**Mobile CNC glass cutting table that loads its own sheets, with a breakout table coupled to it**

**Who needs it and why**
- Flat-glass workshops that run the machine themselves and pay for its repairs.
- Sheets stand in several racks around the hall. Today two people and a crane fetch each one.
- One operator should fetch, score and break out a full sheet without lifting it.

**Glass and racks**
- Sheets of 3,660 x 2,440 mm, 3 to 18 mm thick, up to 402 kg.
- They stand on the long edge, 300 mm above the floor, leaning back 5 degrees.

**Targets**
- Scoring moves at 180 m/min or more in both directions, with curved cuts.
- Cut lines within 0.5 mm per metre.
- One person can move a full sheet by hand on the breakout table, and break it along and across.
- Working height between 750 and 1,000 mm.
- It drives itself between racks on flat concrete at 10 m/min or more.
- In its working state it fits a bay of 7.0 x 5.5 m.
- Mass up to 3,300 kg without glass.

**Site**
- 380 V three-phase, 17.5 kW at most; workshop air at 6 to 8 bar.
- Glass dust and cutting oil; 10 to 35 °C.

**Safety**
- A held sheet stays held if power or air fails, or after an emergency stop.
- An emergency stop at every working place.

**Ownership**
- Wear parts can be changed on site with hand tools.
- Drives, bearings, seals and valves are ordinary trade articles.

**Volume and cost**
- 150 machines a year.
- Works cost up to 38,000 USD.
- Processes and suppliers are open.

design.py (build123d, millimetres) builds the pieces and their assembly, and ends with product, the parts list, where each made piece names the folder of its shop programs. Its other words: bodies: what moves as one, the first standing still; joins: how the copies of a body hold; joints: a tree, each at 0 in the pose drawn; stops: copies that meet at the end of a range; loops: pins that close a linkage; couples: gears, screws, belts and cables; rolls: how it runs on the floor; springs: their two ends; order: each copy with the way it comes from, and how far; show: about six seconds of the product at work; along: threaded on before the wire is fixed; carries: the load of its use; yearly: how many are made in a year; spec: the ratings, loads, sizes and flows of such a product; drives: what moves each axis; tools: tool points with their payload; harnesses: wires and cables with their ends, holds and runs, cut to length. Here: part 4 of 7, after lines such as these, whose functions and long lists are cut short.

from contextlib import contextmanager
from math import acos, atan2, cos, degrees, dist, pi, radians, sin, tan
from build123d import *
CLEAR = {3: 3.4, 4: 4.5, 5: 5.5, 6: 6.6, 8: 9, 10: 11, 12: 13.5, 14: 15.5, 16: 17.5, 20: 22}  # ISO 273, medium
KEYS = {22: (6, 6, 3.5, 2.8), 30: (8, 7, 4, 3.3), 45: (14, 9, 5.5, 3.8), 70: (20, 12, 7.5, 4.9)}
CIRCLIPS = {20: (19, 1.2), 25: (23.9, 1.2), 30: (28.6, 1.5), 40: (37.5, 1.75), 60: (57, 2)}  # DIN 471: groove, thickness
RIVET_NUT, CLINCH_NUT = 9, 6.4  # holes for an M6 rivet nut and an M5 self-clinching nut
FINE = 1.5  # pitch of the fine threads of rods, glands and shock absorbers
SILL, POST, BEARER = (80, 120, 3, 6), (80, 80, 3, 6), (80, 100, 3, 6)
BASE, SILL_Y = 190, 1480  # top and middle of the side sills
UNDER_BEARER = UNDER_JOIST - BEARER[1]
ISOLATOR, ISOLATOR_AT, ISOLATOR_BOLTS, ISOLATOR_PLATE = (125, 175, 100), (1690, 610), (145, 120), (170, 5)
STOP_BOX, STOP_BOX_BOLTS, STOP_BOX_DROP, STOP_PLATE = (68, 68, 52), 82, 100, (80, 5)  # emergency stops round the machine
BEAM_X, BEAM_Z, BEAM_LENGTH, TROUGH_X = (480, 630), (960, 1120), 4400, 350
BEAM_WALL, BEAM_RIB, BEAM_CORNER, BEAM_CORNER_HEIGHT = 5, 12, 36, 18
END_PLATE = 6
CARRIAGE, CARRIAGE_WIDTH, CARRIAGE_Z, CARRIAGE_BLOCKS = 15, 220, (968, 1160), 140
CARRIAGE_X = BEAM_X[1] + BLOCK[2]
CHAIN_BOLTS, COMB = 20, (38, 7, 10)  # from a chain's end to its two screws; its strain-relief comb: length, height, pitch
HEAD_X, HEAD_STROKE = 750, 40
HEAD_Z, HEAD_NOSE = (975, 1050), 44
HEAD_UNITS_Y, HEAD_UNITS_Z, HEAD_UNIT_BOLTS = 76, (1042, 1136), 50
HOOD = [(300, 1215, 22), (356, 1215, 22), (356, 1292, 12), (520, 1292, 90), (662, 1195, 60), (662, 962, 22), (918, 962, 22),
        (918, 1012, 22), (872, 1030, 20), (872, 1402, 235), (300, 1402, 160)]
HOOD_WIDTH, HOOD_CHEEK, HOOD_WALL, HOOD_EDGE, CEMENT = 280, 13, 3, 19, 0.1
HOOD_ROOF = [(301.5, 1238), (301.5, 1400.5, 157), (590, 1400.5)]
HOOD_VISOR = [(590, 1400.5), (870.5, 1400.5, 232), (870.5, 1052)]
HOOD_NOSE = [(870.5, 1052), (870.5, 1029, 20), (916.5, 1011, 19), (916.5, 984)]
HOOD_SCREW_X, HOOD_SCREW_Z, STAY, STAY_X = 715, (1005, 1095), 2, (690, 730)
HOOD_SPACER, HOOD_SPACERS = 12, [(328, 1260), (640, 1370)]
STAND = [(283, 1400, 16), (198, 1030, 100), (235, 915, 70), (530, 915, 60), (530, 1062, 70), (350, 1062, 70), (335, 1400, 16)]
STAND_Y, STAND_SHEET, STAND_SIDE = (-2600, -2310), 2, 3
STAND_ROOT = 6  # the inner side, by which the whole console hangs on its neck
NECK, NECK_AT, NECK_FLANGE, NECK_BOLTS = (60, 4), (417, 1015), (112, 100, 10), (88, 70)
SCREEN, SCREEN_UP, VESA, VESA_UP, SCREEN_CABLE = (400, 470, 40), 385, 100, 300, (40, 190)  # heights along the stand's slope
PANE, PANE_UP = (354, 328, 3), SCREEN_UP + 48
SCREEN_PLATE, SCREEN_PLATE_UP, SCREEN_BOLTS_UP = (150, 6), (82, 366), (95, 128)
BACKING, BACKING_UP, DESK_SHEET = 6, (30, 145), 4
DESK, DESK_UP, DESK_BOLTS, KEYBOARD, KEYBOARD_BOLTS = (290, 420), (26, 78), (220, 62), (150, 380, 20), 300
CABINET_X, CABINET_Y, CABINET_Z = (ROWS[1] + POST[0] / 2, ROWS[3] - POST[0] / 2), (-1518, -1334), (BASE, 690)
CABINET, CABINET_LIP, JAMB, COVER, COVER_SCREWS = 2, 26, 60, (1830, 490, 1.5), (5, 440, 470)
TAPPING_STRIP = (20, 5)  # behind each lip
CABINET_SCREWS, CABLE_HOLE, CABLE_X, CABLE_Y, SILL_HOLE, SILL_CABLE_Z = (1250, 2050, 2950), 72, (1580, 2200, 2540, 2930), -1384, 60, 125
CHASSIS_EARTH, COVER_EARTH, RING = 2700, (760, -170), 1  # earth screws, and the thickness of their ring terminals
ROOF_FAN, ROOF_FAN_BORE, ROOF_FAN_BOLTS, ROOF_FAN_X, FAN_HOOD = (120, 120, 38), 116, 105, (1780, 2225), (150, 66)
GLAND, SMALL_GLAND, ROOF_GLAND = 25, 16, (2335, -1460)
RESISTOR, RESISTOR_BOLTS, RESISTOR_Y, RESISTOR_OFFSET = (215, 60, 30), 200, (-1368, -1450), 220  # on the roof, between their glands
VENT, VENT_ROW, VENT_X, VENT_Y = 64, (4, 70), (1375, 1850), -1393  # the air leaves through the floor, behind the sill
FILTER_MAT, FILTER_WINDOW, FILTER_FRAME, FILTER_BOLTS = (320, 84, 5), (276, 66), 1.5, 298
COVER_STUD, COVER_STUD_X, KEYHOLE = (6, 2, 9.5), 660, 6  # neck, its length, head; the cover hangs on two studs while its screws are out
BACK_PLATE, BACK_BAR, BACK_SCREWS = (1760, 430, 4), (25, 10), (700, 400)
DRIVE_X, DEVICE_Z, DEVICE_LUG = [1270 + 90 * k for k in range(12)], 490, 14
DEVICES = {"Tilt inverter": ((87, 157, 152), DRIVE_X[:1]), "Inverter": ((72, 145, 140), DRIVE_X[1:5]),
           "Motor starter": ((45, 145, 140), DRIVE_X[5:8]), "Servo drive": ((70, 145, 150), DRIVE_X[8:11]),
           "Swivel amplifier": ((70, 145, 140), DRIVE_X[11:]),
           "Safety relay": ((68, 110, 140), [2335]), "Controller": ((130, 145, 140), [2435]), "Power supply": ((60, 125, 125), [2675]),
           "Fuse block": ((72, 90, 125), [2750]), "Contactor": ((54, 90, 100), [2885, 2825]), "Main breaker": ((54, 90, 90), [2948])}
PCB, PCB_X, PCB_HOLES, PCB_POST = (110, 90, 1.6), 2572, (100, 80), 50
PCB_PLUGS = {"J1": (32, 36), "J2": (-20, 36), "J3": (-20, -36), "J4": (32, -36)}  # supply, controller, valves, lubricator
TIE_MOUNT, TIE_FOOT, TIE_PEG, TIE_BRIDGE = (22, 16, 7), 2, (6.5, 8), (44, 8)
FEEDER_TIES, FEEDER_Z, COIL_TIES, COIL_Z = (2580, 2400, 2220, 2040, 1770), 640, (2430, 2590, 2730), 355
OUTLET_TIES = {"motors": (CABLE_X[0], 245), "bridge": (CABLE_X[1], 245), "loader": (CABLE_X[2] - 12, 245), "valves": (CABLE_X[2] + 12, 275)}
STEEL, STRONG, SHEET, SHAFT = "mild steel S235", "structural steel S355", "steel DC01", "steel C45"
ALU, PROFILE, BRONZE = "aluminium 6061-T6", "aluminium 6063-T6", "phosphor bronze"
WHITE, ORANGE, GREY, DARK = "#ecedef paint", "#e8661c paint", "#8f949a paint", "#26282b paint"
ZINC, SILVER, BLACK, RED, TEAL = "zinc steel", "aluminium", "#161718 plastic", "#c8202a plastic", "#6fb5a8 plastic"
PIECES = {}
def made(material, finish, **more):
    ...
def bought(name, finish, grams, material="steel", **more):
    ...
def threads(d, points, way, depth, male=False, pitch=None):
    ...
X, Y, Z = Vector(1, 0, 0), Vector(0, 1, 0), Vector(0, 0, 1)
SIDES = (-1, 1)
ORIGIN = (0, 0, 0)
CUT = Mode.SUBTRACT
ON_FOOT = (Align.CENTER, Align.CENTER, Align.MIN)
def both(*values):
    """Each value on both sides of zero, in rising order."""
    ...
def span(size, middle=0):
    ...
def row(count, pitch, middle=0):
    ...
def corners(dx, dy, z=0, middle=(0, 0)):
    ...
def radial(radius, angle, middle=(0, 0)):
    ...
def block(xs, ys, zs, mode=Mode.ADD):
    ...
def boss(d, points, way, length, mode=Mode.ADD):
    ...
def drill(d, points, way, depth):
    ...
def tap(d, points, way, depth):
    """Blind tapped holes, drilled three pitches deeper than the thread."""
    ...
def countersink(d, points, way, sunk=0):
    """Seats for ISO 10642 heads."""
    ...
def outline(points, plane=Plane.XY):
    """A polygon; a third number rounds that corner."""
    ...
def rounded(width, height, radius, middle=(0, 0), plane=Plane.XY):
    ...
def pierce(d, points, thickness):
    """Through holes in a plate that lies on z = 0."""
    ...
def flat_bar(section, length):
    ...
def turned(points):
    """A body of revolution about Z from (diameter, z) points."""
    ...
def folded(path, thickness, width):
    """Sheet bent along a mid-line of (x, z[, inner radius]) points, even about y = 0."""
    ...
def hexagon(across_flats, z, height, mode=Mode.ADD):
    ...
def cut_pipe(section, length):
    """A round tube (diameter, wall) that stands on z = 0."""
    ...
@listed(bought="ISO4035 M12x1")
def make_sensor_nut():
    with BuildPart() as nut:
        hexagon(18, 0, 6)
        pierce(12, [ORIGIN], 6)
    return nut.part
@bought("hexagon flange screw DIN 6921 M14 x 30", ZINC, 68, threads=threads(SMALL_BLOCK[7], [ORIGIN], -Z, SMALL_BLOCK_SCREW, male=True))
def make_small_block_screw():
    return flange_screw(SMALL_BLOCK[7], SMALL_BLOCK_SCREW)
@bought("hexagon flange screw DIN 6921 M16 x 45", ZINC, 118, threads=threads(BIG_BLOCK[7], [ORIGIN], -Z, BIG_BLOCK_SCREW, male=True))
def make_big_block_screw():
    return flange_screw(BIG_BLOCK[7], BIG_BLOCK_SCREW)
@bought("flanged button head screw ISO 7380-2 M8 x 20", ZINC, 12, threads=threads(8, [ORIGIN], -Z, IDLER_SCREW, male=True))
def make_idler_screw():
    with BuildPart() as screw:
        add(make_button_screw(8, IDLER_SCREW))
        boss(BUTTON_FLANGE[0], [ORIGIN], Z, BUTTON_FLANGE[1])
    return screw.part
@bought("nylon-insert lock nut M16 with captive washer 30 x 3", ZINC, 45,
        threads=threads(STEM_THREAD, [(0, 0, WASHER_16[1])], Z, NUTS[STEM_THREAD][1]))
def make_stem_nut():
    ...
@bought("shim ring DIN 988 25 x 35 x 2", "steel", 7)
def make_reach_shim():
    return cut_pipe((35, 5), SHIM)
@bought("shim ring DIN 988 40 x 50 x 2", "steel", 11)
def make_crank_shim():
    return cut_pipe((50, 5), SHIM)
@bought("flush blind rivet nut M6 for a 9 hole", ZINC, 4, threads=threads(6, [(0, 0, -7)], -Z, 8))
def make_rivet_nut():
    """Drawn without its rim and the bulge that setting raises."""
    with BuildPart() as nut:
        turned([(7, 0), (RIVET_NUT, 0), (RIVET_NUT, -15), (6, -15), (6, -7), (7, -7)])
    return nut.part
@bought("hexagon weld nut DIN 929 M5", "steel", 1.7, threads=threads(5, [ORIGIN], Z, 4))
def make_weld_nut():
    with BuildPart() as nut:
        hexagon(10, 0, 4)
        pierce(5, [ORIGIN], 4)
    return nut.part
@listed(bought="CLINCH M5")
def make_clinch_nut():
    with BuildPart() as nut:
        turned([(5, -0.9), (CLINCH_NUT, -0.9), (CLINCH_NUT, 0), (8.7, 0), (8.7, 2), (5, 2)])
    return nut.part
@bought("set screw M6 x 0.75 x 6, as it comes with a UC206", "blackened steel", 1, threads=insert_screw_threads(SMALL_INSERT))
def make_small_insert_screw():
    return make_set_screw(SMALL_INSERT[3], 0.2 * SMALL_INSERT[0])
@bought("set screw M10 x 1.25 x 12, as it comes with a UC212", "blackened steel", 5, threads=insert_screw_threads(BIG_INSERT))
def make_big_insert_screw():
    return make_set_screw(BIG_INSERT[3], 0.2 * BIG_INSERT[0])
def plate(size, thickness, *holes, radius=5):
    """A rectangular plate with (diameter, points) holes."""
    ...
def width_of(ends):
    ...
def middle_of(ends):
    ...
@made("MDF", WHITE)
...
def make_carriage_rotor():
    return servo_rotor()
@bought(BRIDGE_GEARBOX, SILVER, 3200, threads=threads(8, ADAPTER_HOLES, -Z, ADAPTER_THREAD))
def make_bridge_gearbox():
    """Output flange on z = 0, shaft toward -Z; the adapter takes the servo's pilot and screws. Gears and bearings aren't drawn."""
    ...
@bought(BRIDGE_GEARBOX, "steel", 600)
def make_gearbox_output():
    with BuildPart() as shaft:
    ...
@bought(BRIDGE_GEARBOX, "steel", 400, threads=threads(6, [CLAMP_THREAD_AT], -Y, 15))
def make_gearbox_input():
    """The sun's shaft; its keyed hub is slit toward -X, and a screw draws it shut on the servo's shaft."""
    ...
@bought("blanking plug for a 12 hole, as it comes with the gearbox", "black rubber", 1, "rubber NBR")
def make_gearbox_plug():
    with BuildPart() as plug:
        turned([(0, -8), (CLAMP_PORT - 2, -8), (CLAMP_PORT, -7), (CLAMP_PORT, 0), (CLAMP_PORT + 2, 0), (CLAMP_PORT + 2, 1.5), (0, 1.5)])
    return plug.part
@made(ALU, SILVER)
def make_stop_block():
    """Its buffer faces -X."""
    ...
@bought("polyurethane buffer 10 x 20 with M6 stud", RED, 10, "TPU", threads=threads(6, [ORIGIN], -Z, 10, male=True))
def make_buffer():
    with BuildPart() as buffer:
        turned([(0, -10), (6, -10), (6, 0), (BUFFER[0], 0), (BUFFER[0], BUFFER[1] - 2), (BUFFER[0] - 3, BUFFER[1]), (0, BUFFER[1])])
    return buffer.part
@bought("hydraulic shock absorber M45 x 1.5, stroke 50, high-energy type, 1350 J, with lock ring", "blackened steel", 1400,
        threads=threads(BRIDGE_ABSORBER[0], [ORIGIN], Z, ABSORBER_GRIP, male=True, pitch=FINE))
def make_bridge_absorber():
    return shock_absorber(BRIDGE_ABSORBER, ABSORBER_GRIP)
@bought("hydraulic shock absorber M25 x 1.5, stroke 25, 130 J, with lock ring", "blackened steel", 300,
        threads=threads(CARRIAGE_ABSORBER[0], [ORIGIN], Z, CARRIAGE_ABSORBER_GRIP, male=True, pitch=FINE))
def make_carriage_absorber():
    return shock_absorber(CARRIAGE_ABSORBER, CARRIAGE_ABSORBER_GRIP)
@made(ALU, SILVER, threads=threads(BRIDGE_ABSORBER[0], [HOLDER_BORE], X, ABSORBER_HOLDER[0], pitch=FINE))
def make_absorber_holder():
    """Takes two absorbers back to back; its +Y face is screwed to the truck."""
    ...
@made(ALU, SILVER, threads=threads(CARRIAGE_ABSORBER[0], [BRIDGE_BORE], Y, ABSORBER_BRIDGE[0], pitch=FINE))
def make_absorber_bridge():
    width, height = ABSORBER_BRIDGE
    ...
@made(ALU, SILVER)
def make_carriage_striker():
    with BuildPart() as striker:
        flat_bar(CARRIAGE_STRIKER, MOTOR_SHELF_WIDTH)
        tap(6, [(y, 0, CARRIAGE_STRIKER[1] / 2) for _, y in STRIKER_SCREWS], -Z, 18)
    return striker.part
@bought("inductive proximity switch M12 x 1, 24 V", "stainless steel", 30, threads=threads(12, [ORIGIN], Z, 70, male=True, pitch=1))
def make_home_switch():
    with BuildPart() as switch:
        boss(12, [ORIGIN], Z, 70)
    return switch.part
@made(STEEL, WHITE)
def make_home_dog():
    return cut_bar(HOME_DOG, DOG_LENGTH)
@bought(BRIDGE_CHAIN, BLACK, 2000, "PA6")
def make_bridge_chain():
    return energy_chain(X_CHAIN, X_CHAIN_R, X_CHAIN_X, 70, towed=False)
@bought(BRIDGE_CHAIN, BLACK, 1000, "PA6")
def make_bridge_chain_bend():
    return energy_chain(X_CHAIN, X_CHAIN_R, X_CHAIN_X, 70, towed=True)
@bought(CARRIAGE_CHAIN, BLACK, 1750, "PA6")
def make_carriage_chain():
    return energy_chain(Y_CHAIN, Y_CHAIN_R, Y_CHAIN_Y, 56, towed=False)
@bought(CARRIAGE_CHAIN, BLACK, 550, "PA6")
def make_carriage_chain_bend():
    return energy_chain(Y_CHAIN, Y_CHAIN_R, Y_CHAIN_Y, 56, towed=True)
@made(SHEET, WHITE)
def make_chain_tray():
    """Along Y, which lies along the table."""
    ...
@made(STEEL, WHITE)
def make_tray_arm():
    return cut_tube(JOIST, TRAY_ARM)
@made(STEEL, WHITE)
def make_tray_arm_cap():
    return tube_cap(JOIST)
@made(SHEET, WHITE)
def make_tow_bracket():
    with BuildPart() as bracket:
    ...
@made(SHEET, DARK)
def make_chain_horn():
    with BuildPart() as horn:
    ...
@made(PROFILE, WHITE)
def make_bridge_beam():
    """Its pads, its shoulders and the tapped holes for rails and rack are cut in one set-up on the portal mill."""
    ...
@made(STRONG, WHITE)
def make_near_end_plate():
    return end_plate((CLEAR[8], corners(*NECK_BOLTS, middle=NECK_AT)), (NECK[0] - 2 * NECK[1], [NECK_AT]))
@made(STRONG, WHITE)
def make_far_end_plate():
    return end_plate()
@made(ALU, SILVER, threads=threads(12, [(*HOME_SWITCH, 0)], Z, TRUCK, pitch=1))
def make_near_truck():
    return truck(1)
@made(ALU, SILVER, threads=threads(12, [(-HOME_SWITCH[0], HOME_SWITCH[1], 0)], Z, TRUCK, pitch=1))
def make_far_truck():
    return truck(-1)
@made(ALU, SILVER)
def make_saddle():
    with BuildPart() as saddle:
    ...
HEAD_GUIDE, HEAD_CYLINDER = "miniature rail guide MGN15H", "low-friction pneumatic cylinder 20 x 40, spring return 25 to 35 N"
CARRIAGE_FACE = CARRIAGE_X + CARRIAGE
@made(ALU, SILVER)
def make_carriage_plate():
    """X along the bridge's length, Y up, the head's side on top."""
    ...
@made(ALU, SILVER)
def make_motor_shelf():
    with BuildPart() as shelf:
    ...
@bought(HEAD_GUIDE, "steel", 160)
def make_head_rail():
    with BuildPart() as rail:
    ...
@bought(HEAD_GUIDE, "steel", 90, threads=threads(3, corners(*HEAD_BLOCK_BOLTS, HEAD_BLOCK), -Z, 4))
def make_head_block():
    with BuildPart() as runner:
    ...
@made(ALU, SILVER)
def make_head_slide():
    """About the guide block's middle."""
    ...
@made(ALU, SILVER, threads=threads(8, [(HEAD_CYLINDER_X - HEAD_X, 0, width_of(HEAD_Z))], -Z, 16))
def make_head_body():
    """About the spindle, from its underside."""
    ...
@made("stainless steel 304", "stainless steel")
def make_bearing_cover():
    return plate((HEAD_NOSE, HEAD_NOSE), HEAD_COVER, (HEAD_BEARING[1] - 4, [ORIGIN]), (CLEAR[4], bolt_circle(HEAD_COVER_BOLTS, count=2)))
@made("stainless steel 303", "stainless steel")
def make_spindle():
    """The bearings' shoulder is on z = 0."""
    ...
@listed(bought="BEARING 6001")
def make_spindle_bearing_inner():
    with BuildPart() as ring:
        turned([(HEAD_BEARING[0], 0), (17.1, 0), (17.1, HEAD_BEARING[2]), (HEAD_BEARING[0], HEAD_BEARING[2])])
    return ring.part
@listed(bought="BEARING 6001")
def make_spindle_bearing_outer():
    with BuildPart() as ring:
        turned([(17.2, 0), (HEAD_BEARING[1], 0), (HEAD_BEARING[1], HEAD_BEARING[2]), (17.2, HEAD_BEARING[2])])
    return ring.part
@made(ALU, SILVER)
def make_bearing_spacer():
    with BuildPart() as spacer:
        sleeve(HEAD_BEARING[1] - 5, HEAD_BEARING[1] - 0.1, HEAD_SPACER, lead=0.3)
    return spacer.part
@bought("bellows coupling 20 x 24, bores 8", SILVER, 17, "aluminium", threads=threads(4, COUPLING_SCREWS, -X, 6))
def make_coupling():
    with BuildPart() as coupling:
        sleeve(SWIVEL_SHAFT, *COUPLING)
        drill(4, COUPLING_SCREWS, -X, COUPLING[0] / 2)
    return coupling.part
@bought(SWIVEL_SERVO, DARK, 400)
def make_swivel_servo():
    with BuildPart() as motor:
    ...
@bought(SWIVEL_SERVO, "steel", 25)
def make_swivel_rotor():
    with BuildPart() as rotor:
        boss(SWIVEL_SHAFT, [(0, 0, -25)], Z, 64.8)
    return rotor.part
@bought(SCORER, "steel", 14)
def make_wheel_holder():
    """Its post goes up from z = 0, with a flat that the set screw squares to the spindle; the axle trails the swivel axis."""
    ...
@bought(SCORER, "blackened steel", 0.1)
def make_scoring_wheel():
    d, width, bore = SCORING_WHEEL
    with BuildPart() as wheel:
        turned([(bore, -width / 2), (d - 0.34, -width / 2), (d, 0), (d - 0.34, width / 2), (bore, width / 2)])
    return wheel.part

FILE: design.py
@bought(HEAD_CYLINDER, "stainless steel", 170, threads=threads(20, [ORIGIN], -Z, 14, male=True, pitch=1.5))
def make_head_cylinder():
    with BuildPart() as barrel:
        turned([(8.1, -14), (20, -14), (20, 0), (28, 0), (28, 100), (0, 100), (0, 40 + HEAD_STROKE), (20, 40 + HEAD_STROKE), (20, 25), (8.1, 25)])
    return barrel.part


HEAD_ROD_Z = HEAD_Z[1] - CARRIAGE_Z[1] - CARRIAGE


@bought(HEAD_CYLINDER, "chrome", 90, threads=threads(8, [(0, 0, HEAD_ROD_Z + 8)], -Z, 21, male=True))
def make_head_piston():
    with BuildPart() as piston:
        turned([(0, HEAD_ROD_Z - 13), (8, HEAD_ROD_Z - 13), (8, 25 + HEAD_STROKE), (19.9, 25 + HEAD_STROKE), (19.9, 40 + HEAD_STROKE),
                (0, 40 + HEAD_STROKE)])
    return piston.part


def head_unit_foot():
    block(span(HEAD_UNIT_BOLTS + 12), span(16), (0, 3))
    pierce(CLEAR[4], [(x, 0) for x in span(HEAD_UNIT_BOLTS)], 3)


@bought("photoelectric glass edge sensor 24 V on its bracket", BLACK, 120, "ABS")
def make_edge_sensor():
    with BuildPart() as sensor:
        head_unit_foot()
        block(span(30), (-70, 8), (0, 3))
        block(span(22), (-85, -30), (3, 45))
    return sensor.part


@bought("cutting oil feeder with 24 V valve and nozzle, 100 ml", "#d8c98a plastic", 260, "PC")
def make_oil_feeder():
    nozzle = Vector(HEAD_UNITS_Y - 14, -104, HEAD_X - CARRIAGE_FACE)
    with BuildPart() as feeder:
        head_unit_foot()
        block(span(34), (-45, 40), (0, 50))
        boss(8, [(0, -45, 35)], -Y, 75)
        boss(4, [(0, -116, 35)], Vector(nozzle.X, -4, nozzle.Z - 35), 72)
    return feeder.part


@bought("electro-pneumatic precision regulator 24 V, 0 to 6 bar", SILVER, 350, "aluminium")
def make_pressure_regulator():
    with BuildPart() as regulator:
        head_unit_foot()
        block(span(36), (-40, 18), (0, 60))
    return regulator.part


@bought("solenoid valve 3/2 with fieldbus I/O box, 24 V", BLACK, 280, "aluminium")
def make_head_valve():
    with BuildPart() as valve:
        head_unit_foot()
        block(span(34), (-35, 18), (0, 60))
    return valve.part


# ---------------------------------------------------------------- Hood
HOOD_POSTS = [(HOOD_SCREW_X, z) for z in HOOD_SCREW_Z]


def hood_cushion(hand, inset):
    """The hood's outline with a rounded edge, inset all round."""
    with BuildSketch(Plane.XY.offset(HOOD_CHEEK - inset)) as rim:
        add(outline([(hand * x, z, r) for x, z, r in HOOD]))
        if inset:
            offset(amount=-inset)
    with BuildPart(mode=Mode.PRIVATE) as cushion:
        extrude(rim.sketch, amount=-2 * HOOD_EDGE)
        fillet(cushion.edges().group_by(Axis.Z)[-1], HOOD_EDGE - inset)
    return cushion.part


def hood_cheek(hand):
    """Vacuum formed; the rim on z = 0 ends short of a quarter round, which gives it draft."""
    with BuildPart() as cheek:
        add(hood_cushion(hand, 0))
        add(hood_cushion(hand, HOOD_WALL), mode=CUT)
        split(bisect_by=Plane.XY)
        pierce(CLEAR[5], [(hand * x, z) for x, z in HOOD_POSTS + HOOD_SPACERS], HOOD_CHEEK)
    return cheek.part


@made("ABS", "#f4f4f2 plastic")
def make_near_hood_cheek():
    return hood_cheek(1)


@made("ABS", "#f4f4f2 plastic")
def make_far_hood_cheek():
    return hood_cheek(-1)


@made(ALU, SILVER)
def make_hood_spacer():
    length = HOOD_WIDTH - 2 * HOOD_WALL
    with BuildPart() as spacer:
        boss(HOOD_SPACER, [(0, 0, -length / 2)], Z, length)
        for end in SIDES:
            tap(5, [(0, 0, end * length / 2)], Z * -end, 12)
    return spacer.part


def hood_band(path):
    with BuildPart() as band:
        folded(path, HOOD_WALL, HOOD_WIDTH - 2 * (HOOD_CHEEK + CEMENT))
    return band.part


@made("ABS", "#f4f4f2 plastic")
def make_hood_roof():
    return hood_band(HOOD_ROOF)


@made("acrylic", BLACK)
def make_hood_visor():
    return hood_band(HOOD_VISOR)


@made("ABS", "#f4f4f2 plastic")
def make_hood_nose():
    return hood_band(HOOD_NOSE)


# (x, y) from the carriage plate's edge out to the cheek
STAY_PATH = [(CARRIAGE_X, CARRIAGE_WIDTH / 2 + STAY / 2), (STAY_X[0], CARRIAGE_WIDTH / 2 + STAY / 2),
             (STAY_X[0], HOOD_WIDTH / 2 - HOOD_WALL - STAY / 2),
             (STAY_X[1], HOOD_WIDTH / 2 - HOOD_WALL - STAY / 2)]


@made(SHEET, DARK)
def make_hood_stay():
    """Y is upright, about the middle between its screws."""
    with BuildPart() as stay:
        folded(STAY_PATH, STAY, width_of(HOOD_SCREW_Z) + 24)
        drill(CLEAR[5], [(CARRIAGE_X + CARRIAGE / 2, y, CARRIAGE_WIDTH / 2) for y in span(width_of(HOOD_SCREW_Z))], Z, STAY)
        drill(CLEAR[5], [(x, z - middle_of(HOOD_SCREW_Z), STAY_PATH[3][1] - STAY / 2) for x, z in HOOD_POSTS], Z, STAY)
    return stay.part


# ---------------------------------------------------------------- Console
STAND_UP = (Vector(STAND[0][0], 0, STAND[0][1]) - Vector(STAND[1][0], 0, STAND[1][1])).normalized()
STAND_OUT = STAND_UP.cross(Y)
STAND_FACE = Plane(origin=Vector(STAND[1][0], 0, STAND[1][1]) + STAND_OUT * (STAND_SHEET / 2), x_dir=-Y, z_dir=STAND_OUT)  # Y runs up the slope
TOP_SEAM, BOTTOM_SEAM = ((STAND[0][0] + STAND[-1][0]) / 2, STAND[0][1]), ((STAND[2][0] + STAND[3][0]) / 2, STAND[2][1])
FRONT_SKIN, BACK_SKIN = [TOP_SEAM, *STAND[:3], BOTTOM_SEAM], [BOTTOM_SEAM, *STAND[3:], TOP_SEAM]
DESK_SCREWS = [(x, DESK_BOLTS[1]) for x in row(3, DESK_BOLTS[0] / 2)]
SCREEN_SCREWS = [(x, up) for x in span(VESA) for up in SCREEN_BOLTS_UP]

VESA_HOLES = corners(VESA, VESA, middle=(0, VESA_UP))  # VESA 100
STAND_ROOT_Y = STAND_Y[1] - STAND_SIDE + STAND_ROOT  # the face toward the beam
NECK_LENGTH = -STAND_ROOT_Y - BEAM_LENGTH / 2 - END_PLATE - NECK_FLANGE[2]


def on_stand(across, up, out=0):
    return STAND_FACE.from_local_coords((across, up, out))


DESK_ROOT = on_stand(0, DESK_UP[0], DESK_SHEET / 2)
DESK_PATH = [(p.X, p.Z) for p in (on_stand(0, DESK_UP[1], DESK_SHEET / 2), DESK_ROOT, DESK_ROOT - X * DESK[0], DESK_ROOT - X * DESK[0] - Z * 30)]


@made(SHEET, ORANGE)
def make_stand_front():
    with BuildPart() as skin:
        folded(FRONT_SKIN, STAND_SHEET, width_of(STAND_Y) - 2 * STAND_SIDE)
        drill(CLEAR[5], [on_stand(*p) for p in DESK_SCREWS + SCREEN_SCREWS], -STAND_OUT, STAND_SHEET)
        drill(SCREEN_CABLE[0], [on_stand(0, SCREEN_CABLE[1])], -STAND_OUT, STAND_SHEET)
    return skin.part


@made(SHEET, ORANGE)
def make_stand_back():
    with BuildPart() as skin:
        folded(BACK_SKIN, STAND_SHEET, width_of(STAND_Y) - 2 * STAND_SIDE)
    return skin.part


@made(STEEL, ORANGE)
def make_stand_backing():
    """Behind the skin from side to side, it takes the screws of keyboard shelf and screen."""
    with BuildPart() as backing:
        extrude(rounded(width_of(STAND_Y) - 2 * STAND_SIDE - 1, width_of(BACKING_UP), 5, (0, middle_of(BACKING_UP))), amount=BACKING)
        pierce(5, DESK_SCREWS + SCREEN_SCREWS, BACKING)
    return backing.part


def stand_side(thickness, *holes):
    with BuildPart() as side:
        extrude(outline([(x, z, r + STAND_SHEET / 2) for x, z, r in STAND]), amount=thickness)
        for d, points in holes:
            pierce(d, points, thickness)
    return side.part


@made(SHEET, ORANGE)
def make_stand_outer_side():
    return stand_side(STAND_SIDE)


@made(STEEL, ORANGE)
def make_stand_inner_side():
    return stand_side(STAND_ROOT, (NECK[0] - 2 * NECK[1], [NECK_AT]))


@made(STEEL, ORANGE)
def make_stand_neck():
    return cut_pipe(NECK, NECK_LENGTH)


@made(STEEL, ORANGE)
def make_neck_flange():
    return plate(NECK_FLANGE, NECK_FLANGE[2], (NECK[0] - 2 * NECK[1], [ORIGIN]), (8, corners(*NECK_BOLTS)), radius=10)


@made("aluminium 5052-H32", ORANGE)
def make_keyboard_shelf():
    with BuildPart() as shelf:
        folded(DESK_PATH, DESK_SHEET, DESK[1])
        drill(CLEAR[5], [on_stand(*p) for p in DESK_SCREWS], STAND_OUT, DESK_SHEET)
        drill(CLEAR[4], [KEYBOARD_AT + Y * y for y in span(KEYBOARD_BOLTS)], -Z, DESK_SHEET)
    return shelf.part


KEYBOARD_AT = DESK_ROOT + (KEYBOARD[0] / 2 + 8 - DESK[0], 0, DESK_SHEET / 2)


@bought("wireless industrial keyboard with touch pad", BLACK, 600, "ABS", threads=threads(4, [(0, y, 0) for y in span(KEYBOARD_BOLTS)], Z, 10))
def make_keyboard():
    with BuildPart() as keys:
        extrude(rounded(*KEYBOARD[:2], 8), amount=KEYBOARD[2] - 4)
        with Locations((0, 35, KEYBOARD[2] - 4)), GridLocations(21, 20, 6, 14):
            Box(17, 16, 4, align=ON_FOOT)
        block(span(70), (-178, -118), (KEYBOARD[2] - 5, KEYBOARD[2]), CUT)
        drill(4, [(0, y, 0) for y in span(KEYBOARD_BOLTS)], Z, 10)
    return keys.part


@made(STEEL, ORANGE)
def make_screen_plate():
    width, thickness = SCREEN_PLATE
    with BuildPart() as mount:
        extrude(rounded(width, width_of(SCREEN_PLATE_UP), 10, (0, middle_of(SCREEN_PLATE_UP))), amount=thickness)
        pierce(CLEAR[5], SCREEN_SCREWS, thickness)
        pierce(SCREEN_CABLE[0], [(0, SCREEN_CABLE[1])], thickness)
        pierce(CLEAR[4], VESA_HOLES, thickness)
        countersink(4, VESA_HOLES, Z)
    return mount.part


PANEL_PC = "operator panel computer 24 V 40 W with touch screen and keys"
KEY_ROW = SCREEN_UP - SCREEN[1] / 2 + 55
STOP_BUTTON = (145, KEY_ROW, SCREEN[2])


@bought(PANEL_PC, WHITE, 4200, "aluminium", threads=threads(4, VESA_HOLES, Z, 8) + threads(22, [STOP_BUTTON], -Z, 12, pitch=1))
def make_panel_computer():
    with BuildPart() as panel:
        extrude(rounded(*SCREEN[:2], 22, (0, SCREEN_UP)), amount=SCREEN[2])
        fillet(panel.edges().group_by(Axis.Z)[0], 12)
        block(span(PANE[0] + 3), span(PANE[1] + 3, PANE_UP), (SCREEN[2] - PANE[2], SCREEN[2]), CUT)
        boss(26, [(x, KEY_ROW, SCREEN[2]) for x in row(5, 50, -45)], Z, 8)
        drill(4, VESA_HOLES, Z, 8)
        drill(22, [STOP_BUTTON], -Z, 26)
    return panel.part


@bought(PANEL_PC, "#18222e plastic", 800, "glass")
def make_touch_screen():
    with BuildPart() as glass:
        block(span(PANE[0]), span(PANE[1], PANE_UP), (SCREEN[2] - PANE[2], SCREEN[2]))
    return glass.part


@bought("emergency stop head 22 for the panel's two-channel contact block", RED, 45, "ABS", threads=threads(22, [ORIGIN], -Z, 12, male=True, pitch=1))
def make_stop_button():
    with BuildPart() as button:
        turned([(0, -24), (22, -24), (22, 0), (28, 0), (28, 16), (42, 18), (42, 28), (30, 33), (0, 33)])
    return button.part


# ---------------------------------------------------------------- Cabinet
CABINET_FRONT, CABINET_BACK = CABINET_Y[0] + CABINET / 2, CABINET_Y[1] - CABINET / 2
CABINET_FLOOR, CABINET_ROOF = CABINET_Z[0] + CABINET / 2, CABINET_Z[1] - CABINET / 2
CABINET_PATH = [(CABINET_FRONT, CABINET_Z[0] + CABINET_LIP), (CABINET_FRONT, CABINET_FLOOR), (CABINET_BACK, CABINET_FLOOR),
                (CABINET_BACK, CABINET_ROOF), (CABINET_FRONT, CABINET_ROOF), (CABINET_FRONT, CABINET_Z[1] - CABINET_LIP)]
COVER_HOLES = [(x, z) for x in row(*COVER_SCREWS[:2]) for z in span(COVER_SCREWS[2])]
COVER_STUDS = [(x, COVER_SCREWS[2] / 2) for x in both(COVER_STUD_X)]
FILTER_HOLES = [(x, 0) for x in span(FILTER_BOLTS)]
BRAKED = (DRIVE_X[0], DRIVE_X[4])  # the tilt and the reach inverter, which lower the sheet
RESISTOR_HOLES = [(x, 0) for x in span(RESISTOR_BOLTS)]
RESISTORS_AT = [(x - side * RESISTOR_OFFSET, y) for side, x, y in zip(SIDES, BRAKED, RESISTOR_Y)]


@made(SHEET, WHITE)
def make_cabinet_shell():
    """X runs into the cabinet, Y toward the rear of the machine."""
    middle = middle_of(CABINET_X)
    with BuildPart() as shell:
        folded(CABINET_PATH, CABINET, width_of(CABINET_X) - 2 * CABINET - 1)
        drill(CLEAR[5], [(CABINET_Y[0], x, middle_of(CABINET_Z) + z) for x, z in COVER_HOLES + COVER_STUDS], X, CABINET)
        drill(CLEAR[6], [(-SILL_Y, middle - x, BASE) for x in (*CABINET_SCREWS, CHASSIS_EARTH)], Z, CABINET)
        drill(CABLE_HOLE, [(CABLE_Y, middle - x, BASE) for x in CABLE_X[:3]], Z, CABINET)
        drill(GLAND + 0.5, [(CABLE_Y, middle - CABLE_X[3], BASE)], Z, CABINET)
        drill(VENT, [(VENT_Y, u, BASE) for x in VENT_X for u in row(*VENT_ROW, middle - x)], Z, CABINET)
        drill(CLINCH_NUT, [(VENT_Y, middle - x + dx, BASE) for x in VENT_X for dx, _ in FILTER_HOLES], Z, CABINET)
        for fan in ((middle_of(CABINET_Y), middle - x) for x in ROOF_FAN_X):
            drill(ROOF_FAN_BORE, [(*fan, CABINET_Z[1])], -Z, CABINET)
            drill(CLEAR[4], corners(ROOF_FAN_BOLTS, ROOF_FAN_BOLTS, CABINET_Z[1], fan), -Z, CABINET)
        drill(GLAND + 0.5, [(ROOF_GLAND[1], middle - ROOF_GLAND[0], CABINET_Z[1])], -Z, CABINET)
        drill(SMALL_GLAND + 0.5, [(RESISTOR_Y[1], middle - x, CABINET_Z[1]) for x in BRAKED], -Z, CABINET)
        drill(4, [(y, middle - x + dx, CABINET_Z[1]) for x, y in RESISTORS_AT for dx, _ in RESISTOR_HOLES], -Z, CABINET)
    return shell.part


@made(SHEET, WHITE)
def make_cabinet_end():
    return plate((width_of(CABINET_Y), width_of(CABINET_Z)), CABINET, radius=2 * CABINET)


@made(SHEET, WHITE)
def make_cabinet_jamb():
    return plate((JAMB, width_of(CABINET_Z) - 2 * CABINET_LIP), CABINET, radius=0)


@made(SHEET, ORANGE)
def make_cabinet_cover():
    neck, _, head = COVER_STUD
    with BuildPart() as cover:
        extrude(rounded(*COVER[:2], 5), amount=COVER[2])
        pierce(CLEAR[5], COVER_HOLES, COVER[2])
        pierce(CLEAR[6], [COVER_EARTH], COVER[2])
        with BuildSketch(), Locations(*COVER_STUDS):
            Circle(neck / 2 + 0.1)
            Rectangle(neck + 0.2, KEYHOLE, align=(Align.CENTER, Align.MAX))
            with Locations((0, -KEYHOLE)):
                Circle(head / 2 + 0.25)
        extrude(amount=COVER[2], mode=CUT)
    return cover.part


@made("felt", "#3c4046 felt")
def make_filter_mat():
    """Open needle felt of class G3; the roof fans' air leaves through it, and no dust gets in while they rest."""
    return plate(FILTER_MAT, FILTER_MAT[2], (CLEAR[5], FILTER_HOLES))


@made("galvanised steel DX51D", ZINC)
def make_filter_frame():
    with BuildPart() as rim:
        extrude(rounded(*FILTER_MAT[:2], 5), amount=FILTER_FRAME)
        extrude(rounded(*FILTER_WINDOW, 4), amount=FILTER_FRAME, mode=CUT)
        pierce(CLEAR[5], FILTER_HOLES, FILTER_FRAME)
    return rim.part


@bought("keyhole stud M5 x 8, neck 6 x 2", "stainless steel", 3, threads=threads(5, [ORIGIN], -Z, 8, male=True))
def make_cover_stud():
    neck, length, head = COVER_STUD
    with BuildPart() as stud:
        turned([(0, -8), (5, -8), (5, 0), (neck, 0), (neck, length), (head, length), (head, length + 2.5), (0, length + 2.5)])
        hexagon(3, length, 2.5, CUT)
    return stud.part


@made(STEEL, WHITE)
def make_tapping_strip():
    with BuildPart() as strip:
        flat_bar(TAPPING_STRIP, COVER[0])
        drill(5, [(x, 0, TAPPING_STRIP[1] / 2) for x in row(*COVER_SCREWS[:2]) + both(COVER_STUD_X)], -Z, TAPPING_STRIP[1])
    return strip.part


BACK_HOLES = [(x, y) for x in row(3, BACK_SCREWS[0]) for y in span(BACK_SCREWS[1])]


def on_back_plate(x, z=DEVICE_Z):
    return x - middle_of(CABINET_X), z - middle_of(CABINET_Z)


def device_screws(piece, middle=(0, 0)):
    return [(middle[0], y) for y in span(DEVICES[piece][0][1] + DEVICE_LUG, middle[1])]


@made(STEEL, WHITE)
def make_back_bar():
    with BuildPart() as bar:
        flat_bar(BACK_BAR, BACK_PLATE[1])
        drill(6, [(x, 0, BACK_BAR[1] / 2) for x in span(BACK_SCREWS[1])], -Z, BACK_BAR[1])
    return bar.part


EARTH_SCREW = (BACK_PLATE[0] / 2 - 100, -120)
PCB_POSTS = corners(*PCB_HOLES, middle=on_back_plate(PCB_X))


@made("galvanised steel DX51D", ZINC, threads=threads(3, PCB_POSTS, Z, BACK_PLATE[2]))
def make_back_plate():
    tapped = [p for piece, (_, xs) in DEVICES.items() for x in xs for p in device_screws(piece, on_back_plate(x))]
    ties = [(x, FEEDER_Z) for x in FEEDER_TIES] + [(x, COIL_Z) for x in COIL_TIES] + list(OUTLET_TIES.values())
    return plate(BACK_PLATE, BACK_PLATE[2], (CLEAR[6], BACK_HOLES), (4, tapped), (3, PCB_POSTS), (CLEAR[6], [EARTH_SCREW]),
                 (TIE_PEG[0], [on_back_plate(*tie) for tie in ties]))


def device(piece):
    """A cabinet unit on two lugs, with vents in its sides and a recessed front; on top and underneath are its plugs and screw terminals."""
    width, height, depth = DEVICES[piece][0]
    with BuildPart() as case:
        block(span(width), span(height), (0, depth))
        block(span(width - 10), span(height + 2 * DEVICE_LUG), (0, 3))
        block(span(width - 14), (0, height / 2 - 12), (depth - 2, depth), CUT)
        with Locations(*[(x, 0, z) for x in span(width) for z in row(4, 12, depth / 2)]):
            Box(3, height - 30, 5, mode=CUT)
        pierce(CLEAR[4], device_screws(piece), 3)
    return case.part


@bought("frequency inverter 380 V, to 3 kW, with braking chopper, holding-brake output, encoder input and safe fieldbus", BLACK, 1500, "ABS")
def make_tilt_inverter():
    """Its own heat sink and fan aren't drawn."""
    return device("Tilt inverter")


@bought("frequency inverter 380 V, to 1.5 kW, with braking chopper, holding-brake output, encoder input and safe fieldbus", BLACK, 1100, "ABS")
def make_inverter():
    """Its own heat sink and fan aren't drawn."""
    return device("Inverter")


@bought("electronic starter with overload trip 380 V, to 3 kW, with fieldbus", "#b9bcc0 plastic", 600, "ABS")
def make_motor_starter():
    return device("Motor starter")


@bought("servo amplifier 380 V, to 2 kW, with braking resistor, dynamic brake and safe fieldbus (SS1, STO)", "#3c4046 plastic", 1700, "ABS")
def make_servo_drive():
    return device("Servo drive")


@bought("servo amplifier 48 V 5 A with fieldbus, and its supply from 380 V", "#3c4046 plastic", 900, "ABS")
def make_swivel_amplifier():
    """Amplifier and supply stand side by side, and are drawn as one."""
    return device("Swivel amplifier")


@bought("configurable safety relay 24 V: five two-channel inputs, reset, feedback, delayed outputs, safe fieldbus", "#e6c619 plastic", 350, "ABS")
def make_safety_relay():
    return device("Safety relay")


@bought("motion controller and PLC 24 V 20 W, fieldbus master, 16 inputs, 16 outputs", "#3c4046 plastic", 1200, "ABS")
def make_controller():
    return device("Controller")


@bought("power supply 380 V to 24 V 10 A, with input fuses and fused outputs", SILVER, 1000, "aluminium")
def make_power_supply():
    return device("Power supply")


@bought("distribution block 380 V with earth bar, fuse groups of 20, 16 and 16 A, and one of 6 A fed apart", "#b9bcc0 plastic", 500, "ABS")
def make_fuse_block():
    return device("Fuse block")


@bought("contactor 380 V 40 A, coil 24 V", "#b9bcc0 plastic", 550, "ABS")
def make_contactor():
    return device("Contactor")


@bought("circuit breaker 380 V 32 A with phase monitor and earth terminals", "#e4e4e0 plastic", 450, "ABS")
def make_main_breaker():
    return device("Main breaker")


ISOLATOR_HOLES = corners(*ISOLATOR_BOLTS)
ISOLATOR_GLANDS = [(x, -ISOLATOR[1] / 2 - 25, ISOLATOR[2] / 2) for x in both(30)]


@bought("enclosed main switch 380 V 40 A, IP65, padlockable, with two M25 glands", "#b9bcc0 plastic", 750, "PC")
def make_isolator():
    """Its handle is drawn on, in one with the case."""
    width, height, depth = ISOLATOR
    with BuildPart() as case:
        extrude(rounded(width, height, 8), amount=depth)
        for y in span(ISOLATOR_BOLTS[1]):
            block(span(ISOLATOR_BOLTS[0] + 16), span(18, y), (0, 4))
        extrude(rounded(66, 66, 6, plane=Plane.XY.offset(depth)), amount=8)
        extrude(rounded(14, 60, 5, plane=Plane.XY.offset(depth)), amount=30)
        boss(30, ISOLATOR_GLANDS, Y, 25)
        pierce(CLEAR[5], ISOLATOR_HOLES, 4)
    return case.part


@made(STEEL, WHITE)
def make_isolator_plate():
    return plate((ISOLATOR_PLATE[0], 2 * (UNDER_BEARER - ISOLATOR_AT[1])), ISOLATOR_PLATE[1], (5, ISOLATOR_HOLES))


STOP_BOX_HOLES = [(0, y) for y in span(STOP_BOX_BOLTS)]


@bought("emergency stop box with two-channel contact block and gland", "#e6c619 plastic", 160, "PC",
        threads=threads(22, [(0, 0, STOP_BOX[2])], -Z, 12, pitch=1))
def make_stop_box():
    width, height, depth = STOP_BOX
    with BuildPart() as box:
        extrude(rounded(width, height, 8), amount=depth)
        block(span(16), span(STOP_BOX_BOLTS + 12), (0, 4))
        boss(18, [(width / 2, 0, depth / 2)], X, 16)
        drill(22, [(0, 0, depth)], -Z, 26)
        pierce(CLEAR[4], STOP_BOX_HOLES, 4)
    return box.part


@made(STEEL, WHITE)
def make_stop_plate():
    width, thickness = STOP_PLATE
    with BuildPart() as mount:
        extrude(outline([(-width / 2, STOP_BOX_DROP), (-width / 2, -50, 10), (width / 2, -50, 10), (width / 2, STOP_BOX_DROP)]), amount=thickness)
        pierce(4, STOP_BOX_HOLES, thickness)
    return mount.part


@bought("braking resistor 150 ohm 300 W in an aluminium case, IP65, with lead", SILVER, 900, "aluminium")
def make_braking_resistor():
    length, width, height = RESISTOR
    with BuildPart() as resistor:
        block(span(length), span(width - 20), (0, 2))
        block(span(length - 32), span(width), (0, height))
        for y in row(7, 8):
            block(span(length), span(3, y), (height - 2, height), CUT)
        pierce(CLEAR[4], RESISTOR_HOLES, 2)
    return resistor.part


@made("FR4", "green plastic")
def make_valve_board():
    return plate(PCB, PCB[2], (3.2, corners(*PCB_HOLES)), radius=0)


@bought("hexagon spacer M3 x 50, male and female", "brass", 11, "brass",
        threads=threads(3, [ORIGIN], -Z, 6, male=True) + threads(3, [(0, 0, PCB_POST)], -Z, 7))
def make_board_spacer():
    with BuildPart() as spacer:
        hexagon(5.5, 0, PCB_POST)
        boss(3, [ORIGIN], -Z, 6)
        drill(3, [(0, 0, PCB_POST)], -Z, 7)
    return spacer.part


ROOF_FAN_HOLES = corners(ROOF_FAN_BOLTS, ROOF_FAN_BOLTS)


@bought("roof filter fan 24 V 10 W, IP54, 160 m3/h, blowing in, with hood and filter mat", BLACK, 620, "PBT-GF30",
        threads=threads(4, ROOF_FAN_HOLES, Z, 10))
def make_cabinet_fan():
    """The impeller is drawn at rest, in one with its hub, and the mat behind the hood's slots is left out."""
    height, (width, top) = ROOF_FAN[2], FAN_HOOD
    with BuildPart() as fan:
        extrude(rounded(width, width, 12), amount=top)
        extrude(rounded(width - 6, width - 6, 9, plane=Plane.XY.offset(3)), amount=top - 6, mode=CUT)
        for z in row(5, 10, top / 2):
            block(span(width - 30), span(width), span(6, z), CUT)
        extrude(rounded(*ROOF_FAN[:2], 6), amount=height)
        pierce(ROOF_FAN_BORE, [ORIGIN], height)
        boss(50, [ORIGIN], Z, height)
        boss(16, [ORIGIN], -Z, 18)
        with Locations(*[Rot(0, 0, 72 * k) * Pos(38, 0, 17) * Rot(40, 0, 0) for k in range(5)]):
            Box(36, 30, 2)
        block(span(6), span(ROOF_FAN[1]), (height - 3, height))
        drill(4, ROOF_FAN_HOLES, Z, 10)
    return fan.part


def cable_gland(d, cable):
    with BuildPart() as gland:
        turned([(0, -10), (d, -10), (d, 0), (d + 5, 0), (d + 5, d - 1), (d - 3, d + 5), (0, d + 5)])
        hexagon(d + 8, 0, 6)
        drill(cable, [(0, 0, -10)], Z, d + 15)
    return gland.part


def gland_nut(d):
    with BuildPart() as nut:
        hexagon(d + 7, 0, 6)
        pierce(d, [ORIGIN], 6)
    return nut.part


@bought("cable gland M25 x 1.5", "#b9bcc0 plastic", 18, "PA6", threads=threads(GLAND, [ORIGIN], -Z, 10, male=True, pitch=FINE))
def make_cable_gland():
    return cable_gland(GLAND, 13.4)


@bought("lock nut M25 x 1.5 for a cable gland", "#b9bcc0 plastic", 3, "PA6", threads=threads(GLAND, [ORIGIN], Z, 6, pitch=FINE))
def make_gland_nut():
    return gland_nut(GLAND)


@bought("cable gland M16 x 1.5", "#b9bcc0 plastic", 8, "PA6", threads=threads(SMALL_GLAND, [ORIGIN], -Z, 10, male=True, pitch=FINE))
def make_small_gland():
    return cable_gland(SMALL_GLAND, 7.5)


@bought("lock nut M16 x 1.5 for a cable gland", "#b9bcc0 plastic", 2, "PA6", threads=threads(SMALL_GLAND, [ORIGIN], Z, 6, pitch=FINE))
def make_small_gland_nut():
    return gland_nut(SMALL_GLAND)


def open_grommet(bore, hole, wall):
    with BuildPart() as grommet:
        turned([(bore, -2), (hole + 4, -2), (hole + 4, 0), (hole, 0), (hole, wall), (hole + 8, wall), (hole + 8, wall + 2), (bore, wall + 2)])
    return grommet.part


@bought("dust-tight cable entry 60 with foam seal, for a 72 hole", "black rubber", 20, "rubber EPDM")
def make_grommet():
    """The foam that closes round the cables isn't drawn."""
    return open_grommet(60, CABLE_HOLE, CABINET)


@bought("open grommet 52 for a 60 hole", "black rubber", 9, "rubber EPDM")
def make_sill_grommet():
    return open_grommet(52, SILL_HOLE, SILL[2])


@bought("open grommet 42 for a 48 hole", "black rubber", 7, "rubber EPDM")
def make_trough_grommet():
    return open_grommet(42, TROUGH_HOLE, BEAM_WALL)


@bought("push-in cable tie saddle 22 x 16, with fir-tree foot for a 6.5 hole", "#e9e9e4 plastic", 2, "PA6")
def make_tie_mount():
    """The bundle lies along X on its bridge. The foot's fins are drawn as a plain peg, as the hole squeezes them."""
    length, width, height = TIE_MOUNT
    with BuildPart() as mount:
        block(span(length), span(width), (0, TIE_FOOT))
        block(span(16), span(width), (TIE_FOOT, height))
        block(span(10), span(width), (TIE_FOOT, height - 1.5), CUT)
        boss(TIE_PEG[0], [ORIGIN], -Z, TIE_PEG[1])
        chamfer(mount.edges().sort_by(Axis.Z)[0], 1)
    return mount.part


@made(STEEL, WHITE)
def make_tie_bridge():
    """Welded on edge to a frame, with its feet on y = 0; the bundle lies along X on it."""
    half, height = TIE_BRIDGE[0] / 2, TIE_MOUNT[2]
    with BuildPart() as arch:
        extrude(outline([(-half, 0), (-3, 0), (-3, height / 2, 1), (3, height / 2, 1), (3, 0), (half, 0), (half, height, 3), (-half, height, 3)]),
                amount=TIE_BRIDGE[1])
    return arch.part


# ================================================================ Where each copy stands, in the order of assembly
PLACES, BODIES, WELDED, STEPS = {}, {}, {}, [[]]
JOINS, JOINTS, STOPS, LOOPS, COUPLES, SPRINGS, DRIVES, WHEELS, TOOLS, HARNESSES = ([] for _ in range(10))
# Machine screws and plain nuts go in with thread locker, those of the earthing with toothed washers; neither is drawn
FASTENERS = {"Screw": "ISO4762", "Sunk screw": "ISO10642", "Button screw": "ISO7380", "Set screw": "ISO4026", "Nut": "ISO4032",
             "Lock nut": "ISO7040"}
WORLD = Location()
ACROSS, UPRIGHT, FACING, HALF_TURN = Rot(0, 0, 90), Rot(0, -90, 0), Rot(90, 0, 0), Rot(0, 0, 180)


def at(point, z=Z, x=None):
    return Location(Plane(origin=point, x_dir=x or (X if abs(z.X) < 0.01 else Y), z_dir=z))


def spot(place, point=ORIGIN):
    return (place * Pos(Vector(point))).position


def heading(place, way=Z):
    return spot(place, way) - spot(place)


def listed_as(vector):
    return [round(v, 4) + 0 for v in vector]


def side_on(point, y, thickness=0, angle=0):
    """A plate drawn in (x, z), turned anticlockwise by angle, with its middle plane at y."""
    return Pos(point[0], y + thickness / 2, point[1]) * FACING * Rot(0, 0, angle)


def facing_out(point, y, side, angle):
    """At (x, z) and y, with Z toward that side and X turned anticlockwise by angle."""
    dx, dz = radial(1, angle)
    return at((point[0], y, point[1]), Y * side, Vector(dx, 0, dz))


def bearing_of(a, b):
    return degrees(atan2(b[1] - a[1], b[0] - a[0]))


def crank_angle(axis, crank, rod, pin, hand):
    """Where a crank stands whose rod reaches pin."""
    far = dist(axis, pin)
    return bearing_of(axis, pin) + hand * degrees(acos((crank**2 + far**2 - rod**2) / (2 * crank * far)))


def step(names, way, travel=200, then=None, **how):
    """Seen from its place, the way in runs along way, and on by then."""
    if way:
        how.update({"path": [listed_as(Vector(way) * travel), listed_as(then)]} if then else {"from": listed_as(way), "travel": travel})
    STEPS[-1].append({"put": names, **how})
    return names


@contextmanager
def aside(name, way, **how):
    """A group that is built on the bench, then put on as one."""
    STEPS.append([])
    yield
    steps = STEPS.pop()
    STEPS[-1].append({"group": name, "steps": steps})
    step(["@" + name], way, **how)


def join(how, added, onto):
    JOINS.extend([copy, base, how] for copy in added for base in onto)
    return added

def standard(name, code, **facts):
    PIECES[name] = {"bought": code, **facts}
    return name


class Body:
    """What moves as one."""

    def __init__(self, name):
        self.name, BODIES[name] = name, []

    def joint(self, name, kind, point, axis, **more):
        JOINTS.append({"name": name, "type": kind, "on": self.name, "moves": name, "at": listed_as(point), "axis": listed_as(axis), **more})
        return Body(name)

    def hinge(self, name, place, axis=None, **more):
        return self.joint(name, "hinge", spot(place), axis or heading(place), **more)

    def pinned_to(self, other, place):
        LOOPS.append({"between": [self.name, other.name], "at": listed_as(spot(place)), "axis": listed_as(heading(place))})

    def driven(self, by, rated, peak, speed, brake=False):
        DRIVES.append({"joint": self.name, "by": by, "rated": rated, "peak": peak, "speed": speed, "brake": brake})

    def stops(self, ends, first, seconds):
        STOPS.extend({"joint": self.name, "at": end, "between": [a, b]} for end, a, b in zip(ends, first, seconds))

    def lay(self, piece, place):
        PLACES.setdefault(piece, []).append(place)
        BODIES[self.name].append(f"{piece}-{len(PLACES[piece])}")
        return BODIES[self.name][-1]

    def put(self, piece, places, way=None, singly=False, **how):
        """Copies come from way, or else along their own Z."""
        if singly:
            return [self.put(piece, place, way, **how)[0] for place in places]
        places = places if isinstance(places, list) else [places]
        names, ways = [self.lay(piece, place) for place in places], [tuple(listed_as(way or heading(place))) for place in places]
        for each in dict.fromkeys(ways):
            step([name for name, own in zip(names, ways) if own == each], each, **how)
        return names

    def weld(self, piece, places, onto, way=None, **how):
        names = self.put(piece, places, way, **how)
        WELDED.update(dict.fromkeys(names + onto, STEPS[-1]))
        return join("weld", names, onto)

    def weld_before_paint(self, piece, place, onto, way, **how):
        """Its step goes in after the last weld of the frame that onto belongs to."""
        steps = WELDED[onto[0]]
        name, = join("weld", self.put(piece, place, way, **how), onto)
        steps.insert(1 + max(k for k, each in enumerate(steps) if each.get("put", [None])[0] in WELDED), STEPS[-1].pop())
        WELDED[name] = steps
        return name

    def unit(self, piece, place, way, *others, **how):
        """A bought unit; others are its further parts, as (body, piece[, own place])."""
        return step([self.lay(piece, place)] + [body.lay(name, own[0] if own else place) for body, name, *own in others], way, **how)

    def screw(self, d, length, frame, points, height=0, out=Z, kind="Screw", **how):
        """Screws whose heads bear height beyond the points, toward out; both are given in frame."""
        name = standard(f"{kind} M{d}x{length}", f"{FASTENERS[kind]} M{d}x{length}")
        return self.put(name, [frame * at(Vector(*p) + out * height, out) for p in points], **{"travel": length + 2, **how})

    def set_screw(self, d, length, frame, point, out, **how):
        """Its tip bears at point."""
        return self.screw(d, length, frame, [point], length, out, "Set screw", **how)

    def insert_screw(self, piece, size, place, **how):
        """Locks a bearing's inner ring to its shaft."""
        return self.put(piece, place * at((0, 0.7 * size[0], size[2]), Y), **{"travel": 0.2 * size[0] + 2, **how})

    def block_screws(self, piece, size, place, **how):
        """A pillow block's two screws, whose flanges bridge its slots."""
        self.put(piece, [place * at((x, size[5] - size[1], 0), Y) for x in span(size[3])], **how)

    def nut(self, d, places, kind="Nut"):
        return self.put(standard(f"{kind} M{d}", f"{FASTENERS[kind]} M{d}"), places, travel=2 * d)

    def clinch_nuts(self, places, sheet):
        return join("press", self.put("Clinch nut", places, travel=10), sheet)

    def circlip(self, d, pin, place):
        name = standard(f"Circlip {d}", f"circlip DIN 471 {d} x {CIRCLIPS[d][1]}", finish="blackened steel", material="spring steel", flexible=True)
        return join("snap", self.put(name, place, travel=10), pin)

    def pin(self, piece, d, grip, place, **how):
        """A headed pin through a grip about place's origin, and its circlip."""
        pin = self.put(piece, place * Pos(0, 0, -grip / 2), -heading(place), **{"travel": grip + 30, **how})
        self.circlip(d, pin, place * Pos(0, 0, grip / 2 + 0.2))
        return pin

    def keyed_shaft(self, piece, d, place, seats):
        """Keys are tight in their P9 keyseats, but drawn size for size."""
        shaft, (width, height, *_) = self.put(piece, place), KEYS[d]
        for length, z in seats:
            name = standard(f"Key {width}x{length}", f"parallel key DIN 6885 A {width} x {height} x {length}", finish="steel", material="steel")
            join("press", self.put(name, place * Pos(0, 0, z), heading(place, X)), shaft)

    def cross_pin(self, d, length, place, through):
        name = standard(f"Spring pin {d}x{length}", f"spring pin ISO 8752 {d} x {length}", finish="blackened steel", material="spring steel")
        return join("press", self.put(name, place * at((-length / 2, 0, 0), X), travel=length + 5), through)


frame = Body("frame")


# ---------------------------------------------------------------- Harnesses
PLUG_LENGTH = {"M23": 64, "M12": 40, "M8": 30, "RJ45": 22, "D-sub": 34, "pluggable": 10, "ferrule": 5, "ring": 16}
POWER_PITCH = 7.62  # of the drives' screw terminals, which are rated 600 V
COLOURS = ("brown", "black", "grey", "blue", "white", "red", "violet", "pink")
SMALL_AMPS = {"PE": 0, "5V": 0.12, "return": 0.12, "brake+": 0.3, "brake-": 0.3, **dict.fromkeys(("data+", "data-", "bus+", "bus-"), 0.02)}
# Kind, diameter, cores, amps
MAINS = ("4x6 cable", 13.4, "L1 L2 L3 PE", 29)
MOTOR, BRAKE_MOTOR = ("4x1.5 screened cable", 8.5, "U V W PE", 4.7), ("6x1.5 screened robot cable", 10, "U V W PE brake+ brake-", 2)
LOADER_MOTOR, RESISTOR_LEAD = ("8x1 screened robot cable", 10, "U V W PE brake+ brake- data+ data-", 6.5), ("3x1.5 cable", 7.5, "R+ R- PE", 3)
SERVO_POWER = ("4x1.5 screened robot cable", 8.5, "U V W PE", 5.5)
ENCODER = ("6x0.25 screened robot cable", 6.4, "5V return data+ data- clock+ clock-", 0.02)
HYBRID = ("8x0.34 screened robot cable", 7.3, "U V W PE 5V return data+ data-", 2.8)
FIELDBUS = ("4x0.5 screened robot cable", 6.5, "24V 0V bus+ bus-", 1)
CONSOLE, STOP_LINE = ("8x0.5 robot cable", 7.8, "24V 0V stop1a stop1b stop2a stop2b reset1 reset2", 1.7), ("4x0.5 cable", 5.6, "1a 1b 2a 2b", 0.02)
COIL = ("4x0.5 cable", 5.6, "A1 A2 feedback1 feedback2", 0.3)
SENSOR, SWITCH = ("3x0.25 robot cable", 4.3, "24V signal 0V", 0.1), ("2x0.25 robot cable", 4, "24V signal", 0.02)
LOOPED, PAIR = ("4x0.25 robot cable", 4.8, "24V set oil 0V", 0.2), ("2x0.75 cable", 5.5, "24V 0V", 2)
ETHERNET, PATCH = ("Cat6 chain cable", 6, "", 0.1), ("Cat6", 4, "", 0.1)
HOSE = {d: (f"PU hose {d}x{bore}", d, "", 0) for d, bore in ((4, 2.5), (6, 4), (8, 6), (10, 7.5), (12, 9))}


def place_of(copy):
    piece, number = copy.rsplit("-", 1)
    return PLACES[piece][int(number) - 1]


def across(*cables):
    return cables[0][1] if len(cables) == 1 else 1.2 * sum(cable[1] ** 2 for cable in cables) ** 0.5


def easy_bend(a, way_a, b, way_b):
    """The curve that a springy cable takes between two points and directions."""
    chord = b - a
    grips = [chord.length * 2 / 3 / max(1 + way.dot(chord.normalized()), 0.8) for way in (way_a, way_b)]
    return Edge.make_bezier(a, a + way_a * grips[0], b - way_b * grips[1], b)


class Harness:
    """Ends and holds keep their point and the way in which a run leaves them; cut lengths follow from these."""

    def __init__(self, name):
        self.stops, self.pins = {}, {}
        self.sheet = {"name": name, "after": STEPS[-1][-1]["put"][0], "ends": {}, "holds": {}, "runs": [], "wires": [], "cables": []}
        HARNESSES.append(self.sheet)

    def end(self, name, copy, by, point, out, **more):
        """Point and way out are the piece's own."""
        place = place_of(copy) if copy else WORLD
        pins, point, out = heading(place, Y if abs(out.X) > 0.9 else X), spot(place, point), heading(place, out)
        if by == "ferrule":
            more = {"pitch": POWER_PITCH, **more}
        if by in PCB_PLUGS:
            self.sheet["ends"][name] = {"board": copy, "ref": by}
        else:
            self.sheet["ends"][name] = {**({"on": copy} if copy else {}), "by": by, "at": listed_as(point), "out": listed_as(out),
                                        "row": listed_as(pins), **more}
        self.stops[name] = point + out * PLUG_LENGTH.get(by.split()[0], 0), out
        return name

    def hold(self, point, along, **how):
        name = f"h{len(self.sheet['holds']) + 1}"
        self.sheet["holds"][name], self.stops[name] = {**how, "at": listed_as(point), "along": listed_as(along)}, (Vector(point), along)
        return name

    def tie(self, onto, point, out, along, *cables, body=frame, within=WORLD, then=None):
        """A tie round the cables: through a steel bridge on a welded frame, elsewhere through a push-in saddle."""
        place = within * at(point, out, along)
        if onto[0] in WELDED:
            mount = body.weld_before_paint("Tie bridge", place * FACING * Pos(0, 0, -TIE_BRIDGE[1] / 2), onto, heading(place), travel=25, then=then)
        else:
            mount, = join("press", body.put("Tie mount", place, travel=25, then=then), onto)
            self.sheet["after"] = mount
        return self.hold(spot(place, (0, 0, TIE_MOUNT[2] + across(*cables) / 2)), heading(place, X), tie=mount)

    def comb(self, chain, floor, along, *cables):
        """The strain relief at an energy chain's end."""
        return self.hold(Vector(floor) + Z * (COMB[1] + across(*cables) / 2), along, tie=chain)

    def run(self, *way, slack=1, **how):
        """Ends and holds in turn, with the points between them that the fitter leads it through."""
        named, via = [k for k, stop in enumerate(way) if isinstance(stop, str)], [way[0]]
        for first, last in zip(named, named[1:]):
            (a, leaving), (b, arriving) = self.stops[way[first]], self.stops[way[last]]
            points = [a, *map(Vector, way[first + 1:last]), b]
            ways = [leaving, *[((q - p).normalized() + (r - q).normalized()).normalized() for p, q, r in zip(points, points[1:], points[2:])],
                    -arriving if way[last] in self.sheet["ends"] else arriving]
            bends = [easy_bend(*pair) for pair in zip(points, ways, points[1:], ways[1:])]
            via += [round(sum(bend.length for bend in bends) * 1.003 + slack),
                    *[[round(v) for v in bend @ t] for bend in bends for t in (0.3, 0.7, 1)][:-1], way[last]]
        self.sheet["runs"].append({"via": via, **how})

    def in_chain(self, fixed, towed, bend):
        """Bend is the centre of the chain's bend as drawn."""
        (a, toward), (b, _) = self.stops[fixed], self.stops[towed]
        self.sheet["holds"][towed]["along"] = listed_as(toward)
        self.sheet["runs"].append({"via": [fixed, round((bend * 2 - a - b).dot(toward) + pi * (b - a).Z / 2), towed], "chain": True})

    def pin(self, end):
        self.pins[end] = self.pins.get(end, 0) + 1
        return str(self.pins[end])

    def cable(self, cable, first, second, nets=None):
        kind, d, cores, amps = cable
        cores = [[net, self.pin(first), self.pin(second), "green-yellow" if net.endswith("PE") else colour, SMALL_AMPS.get(net.split()[-1], amps)]
                 for net, colour in zip(nets or [f"{second} {core}" for core in cores.split()], COLOURS)]
        self.sheet["cables"].append({"kind": kind, "d": d, "from": first, "to": second, **({"cores": cores} if cores else {"amps": amps})})

    def wires(self, nets, mm2, amps, first, second):
        for net, colour in zip(nets.split(), COLOURS):
            self.sheet["wires"].append([net, f"{first}.{self.pin(first)}", f"{second}.{self.pin(second)}",
                                        f"{mm2} mm2 {'green-yellow' if net == 'PE' else colour} 600 V", SMALL_AMPS.get(net, amps)])
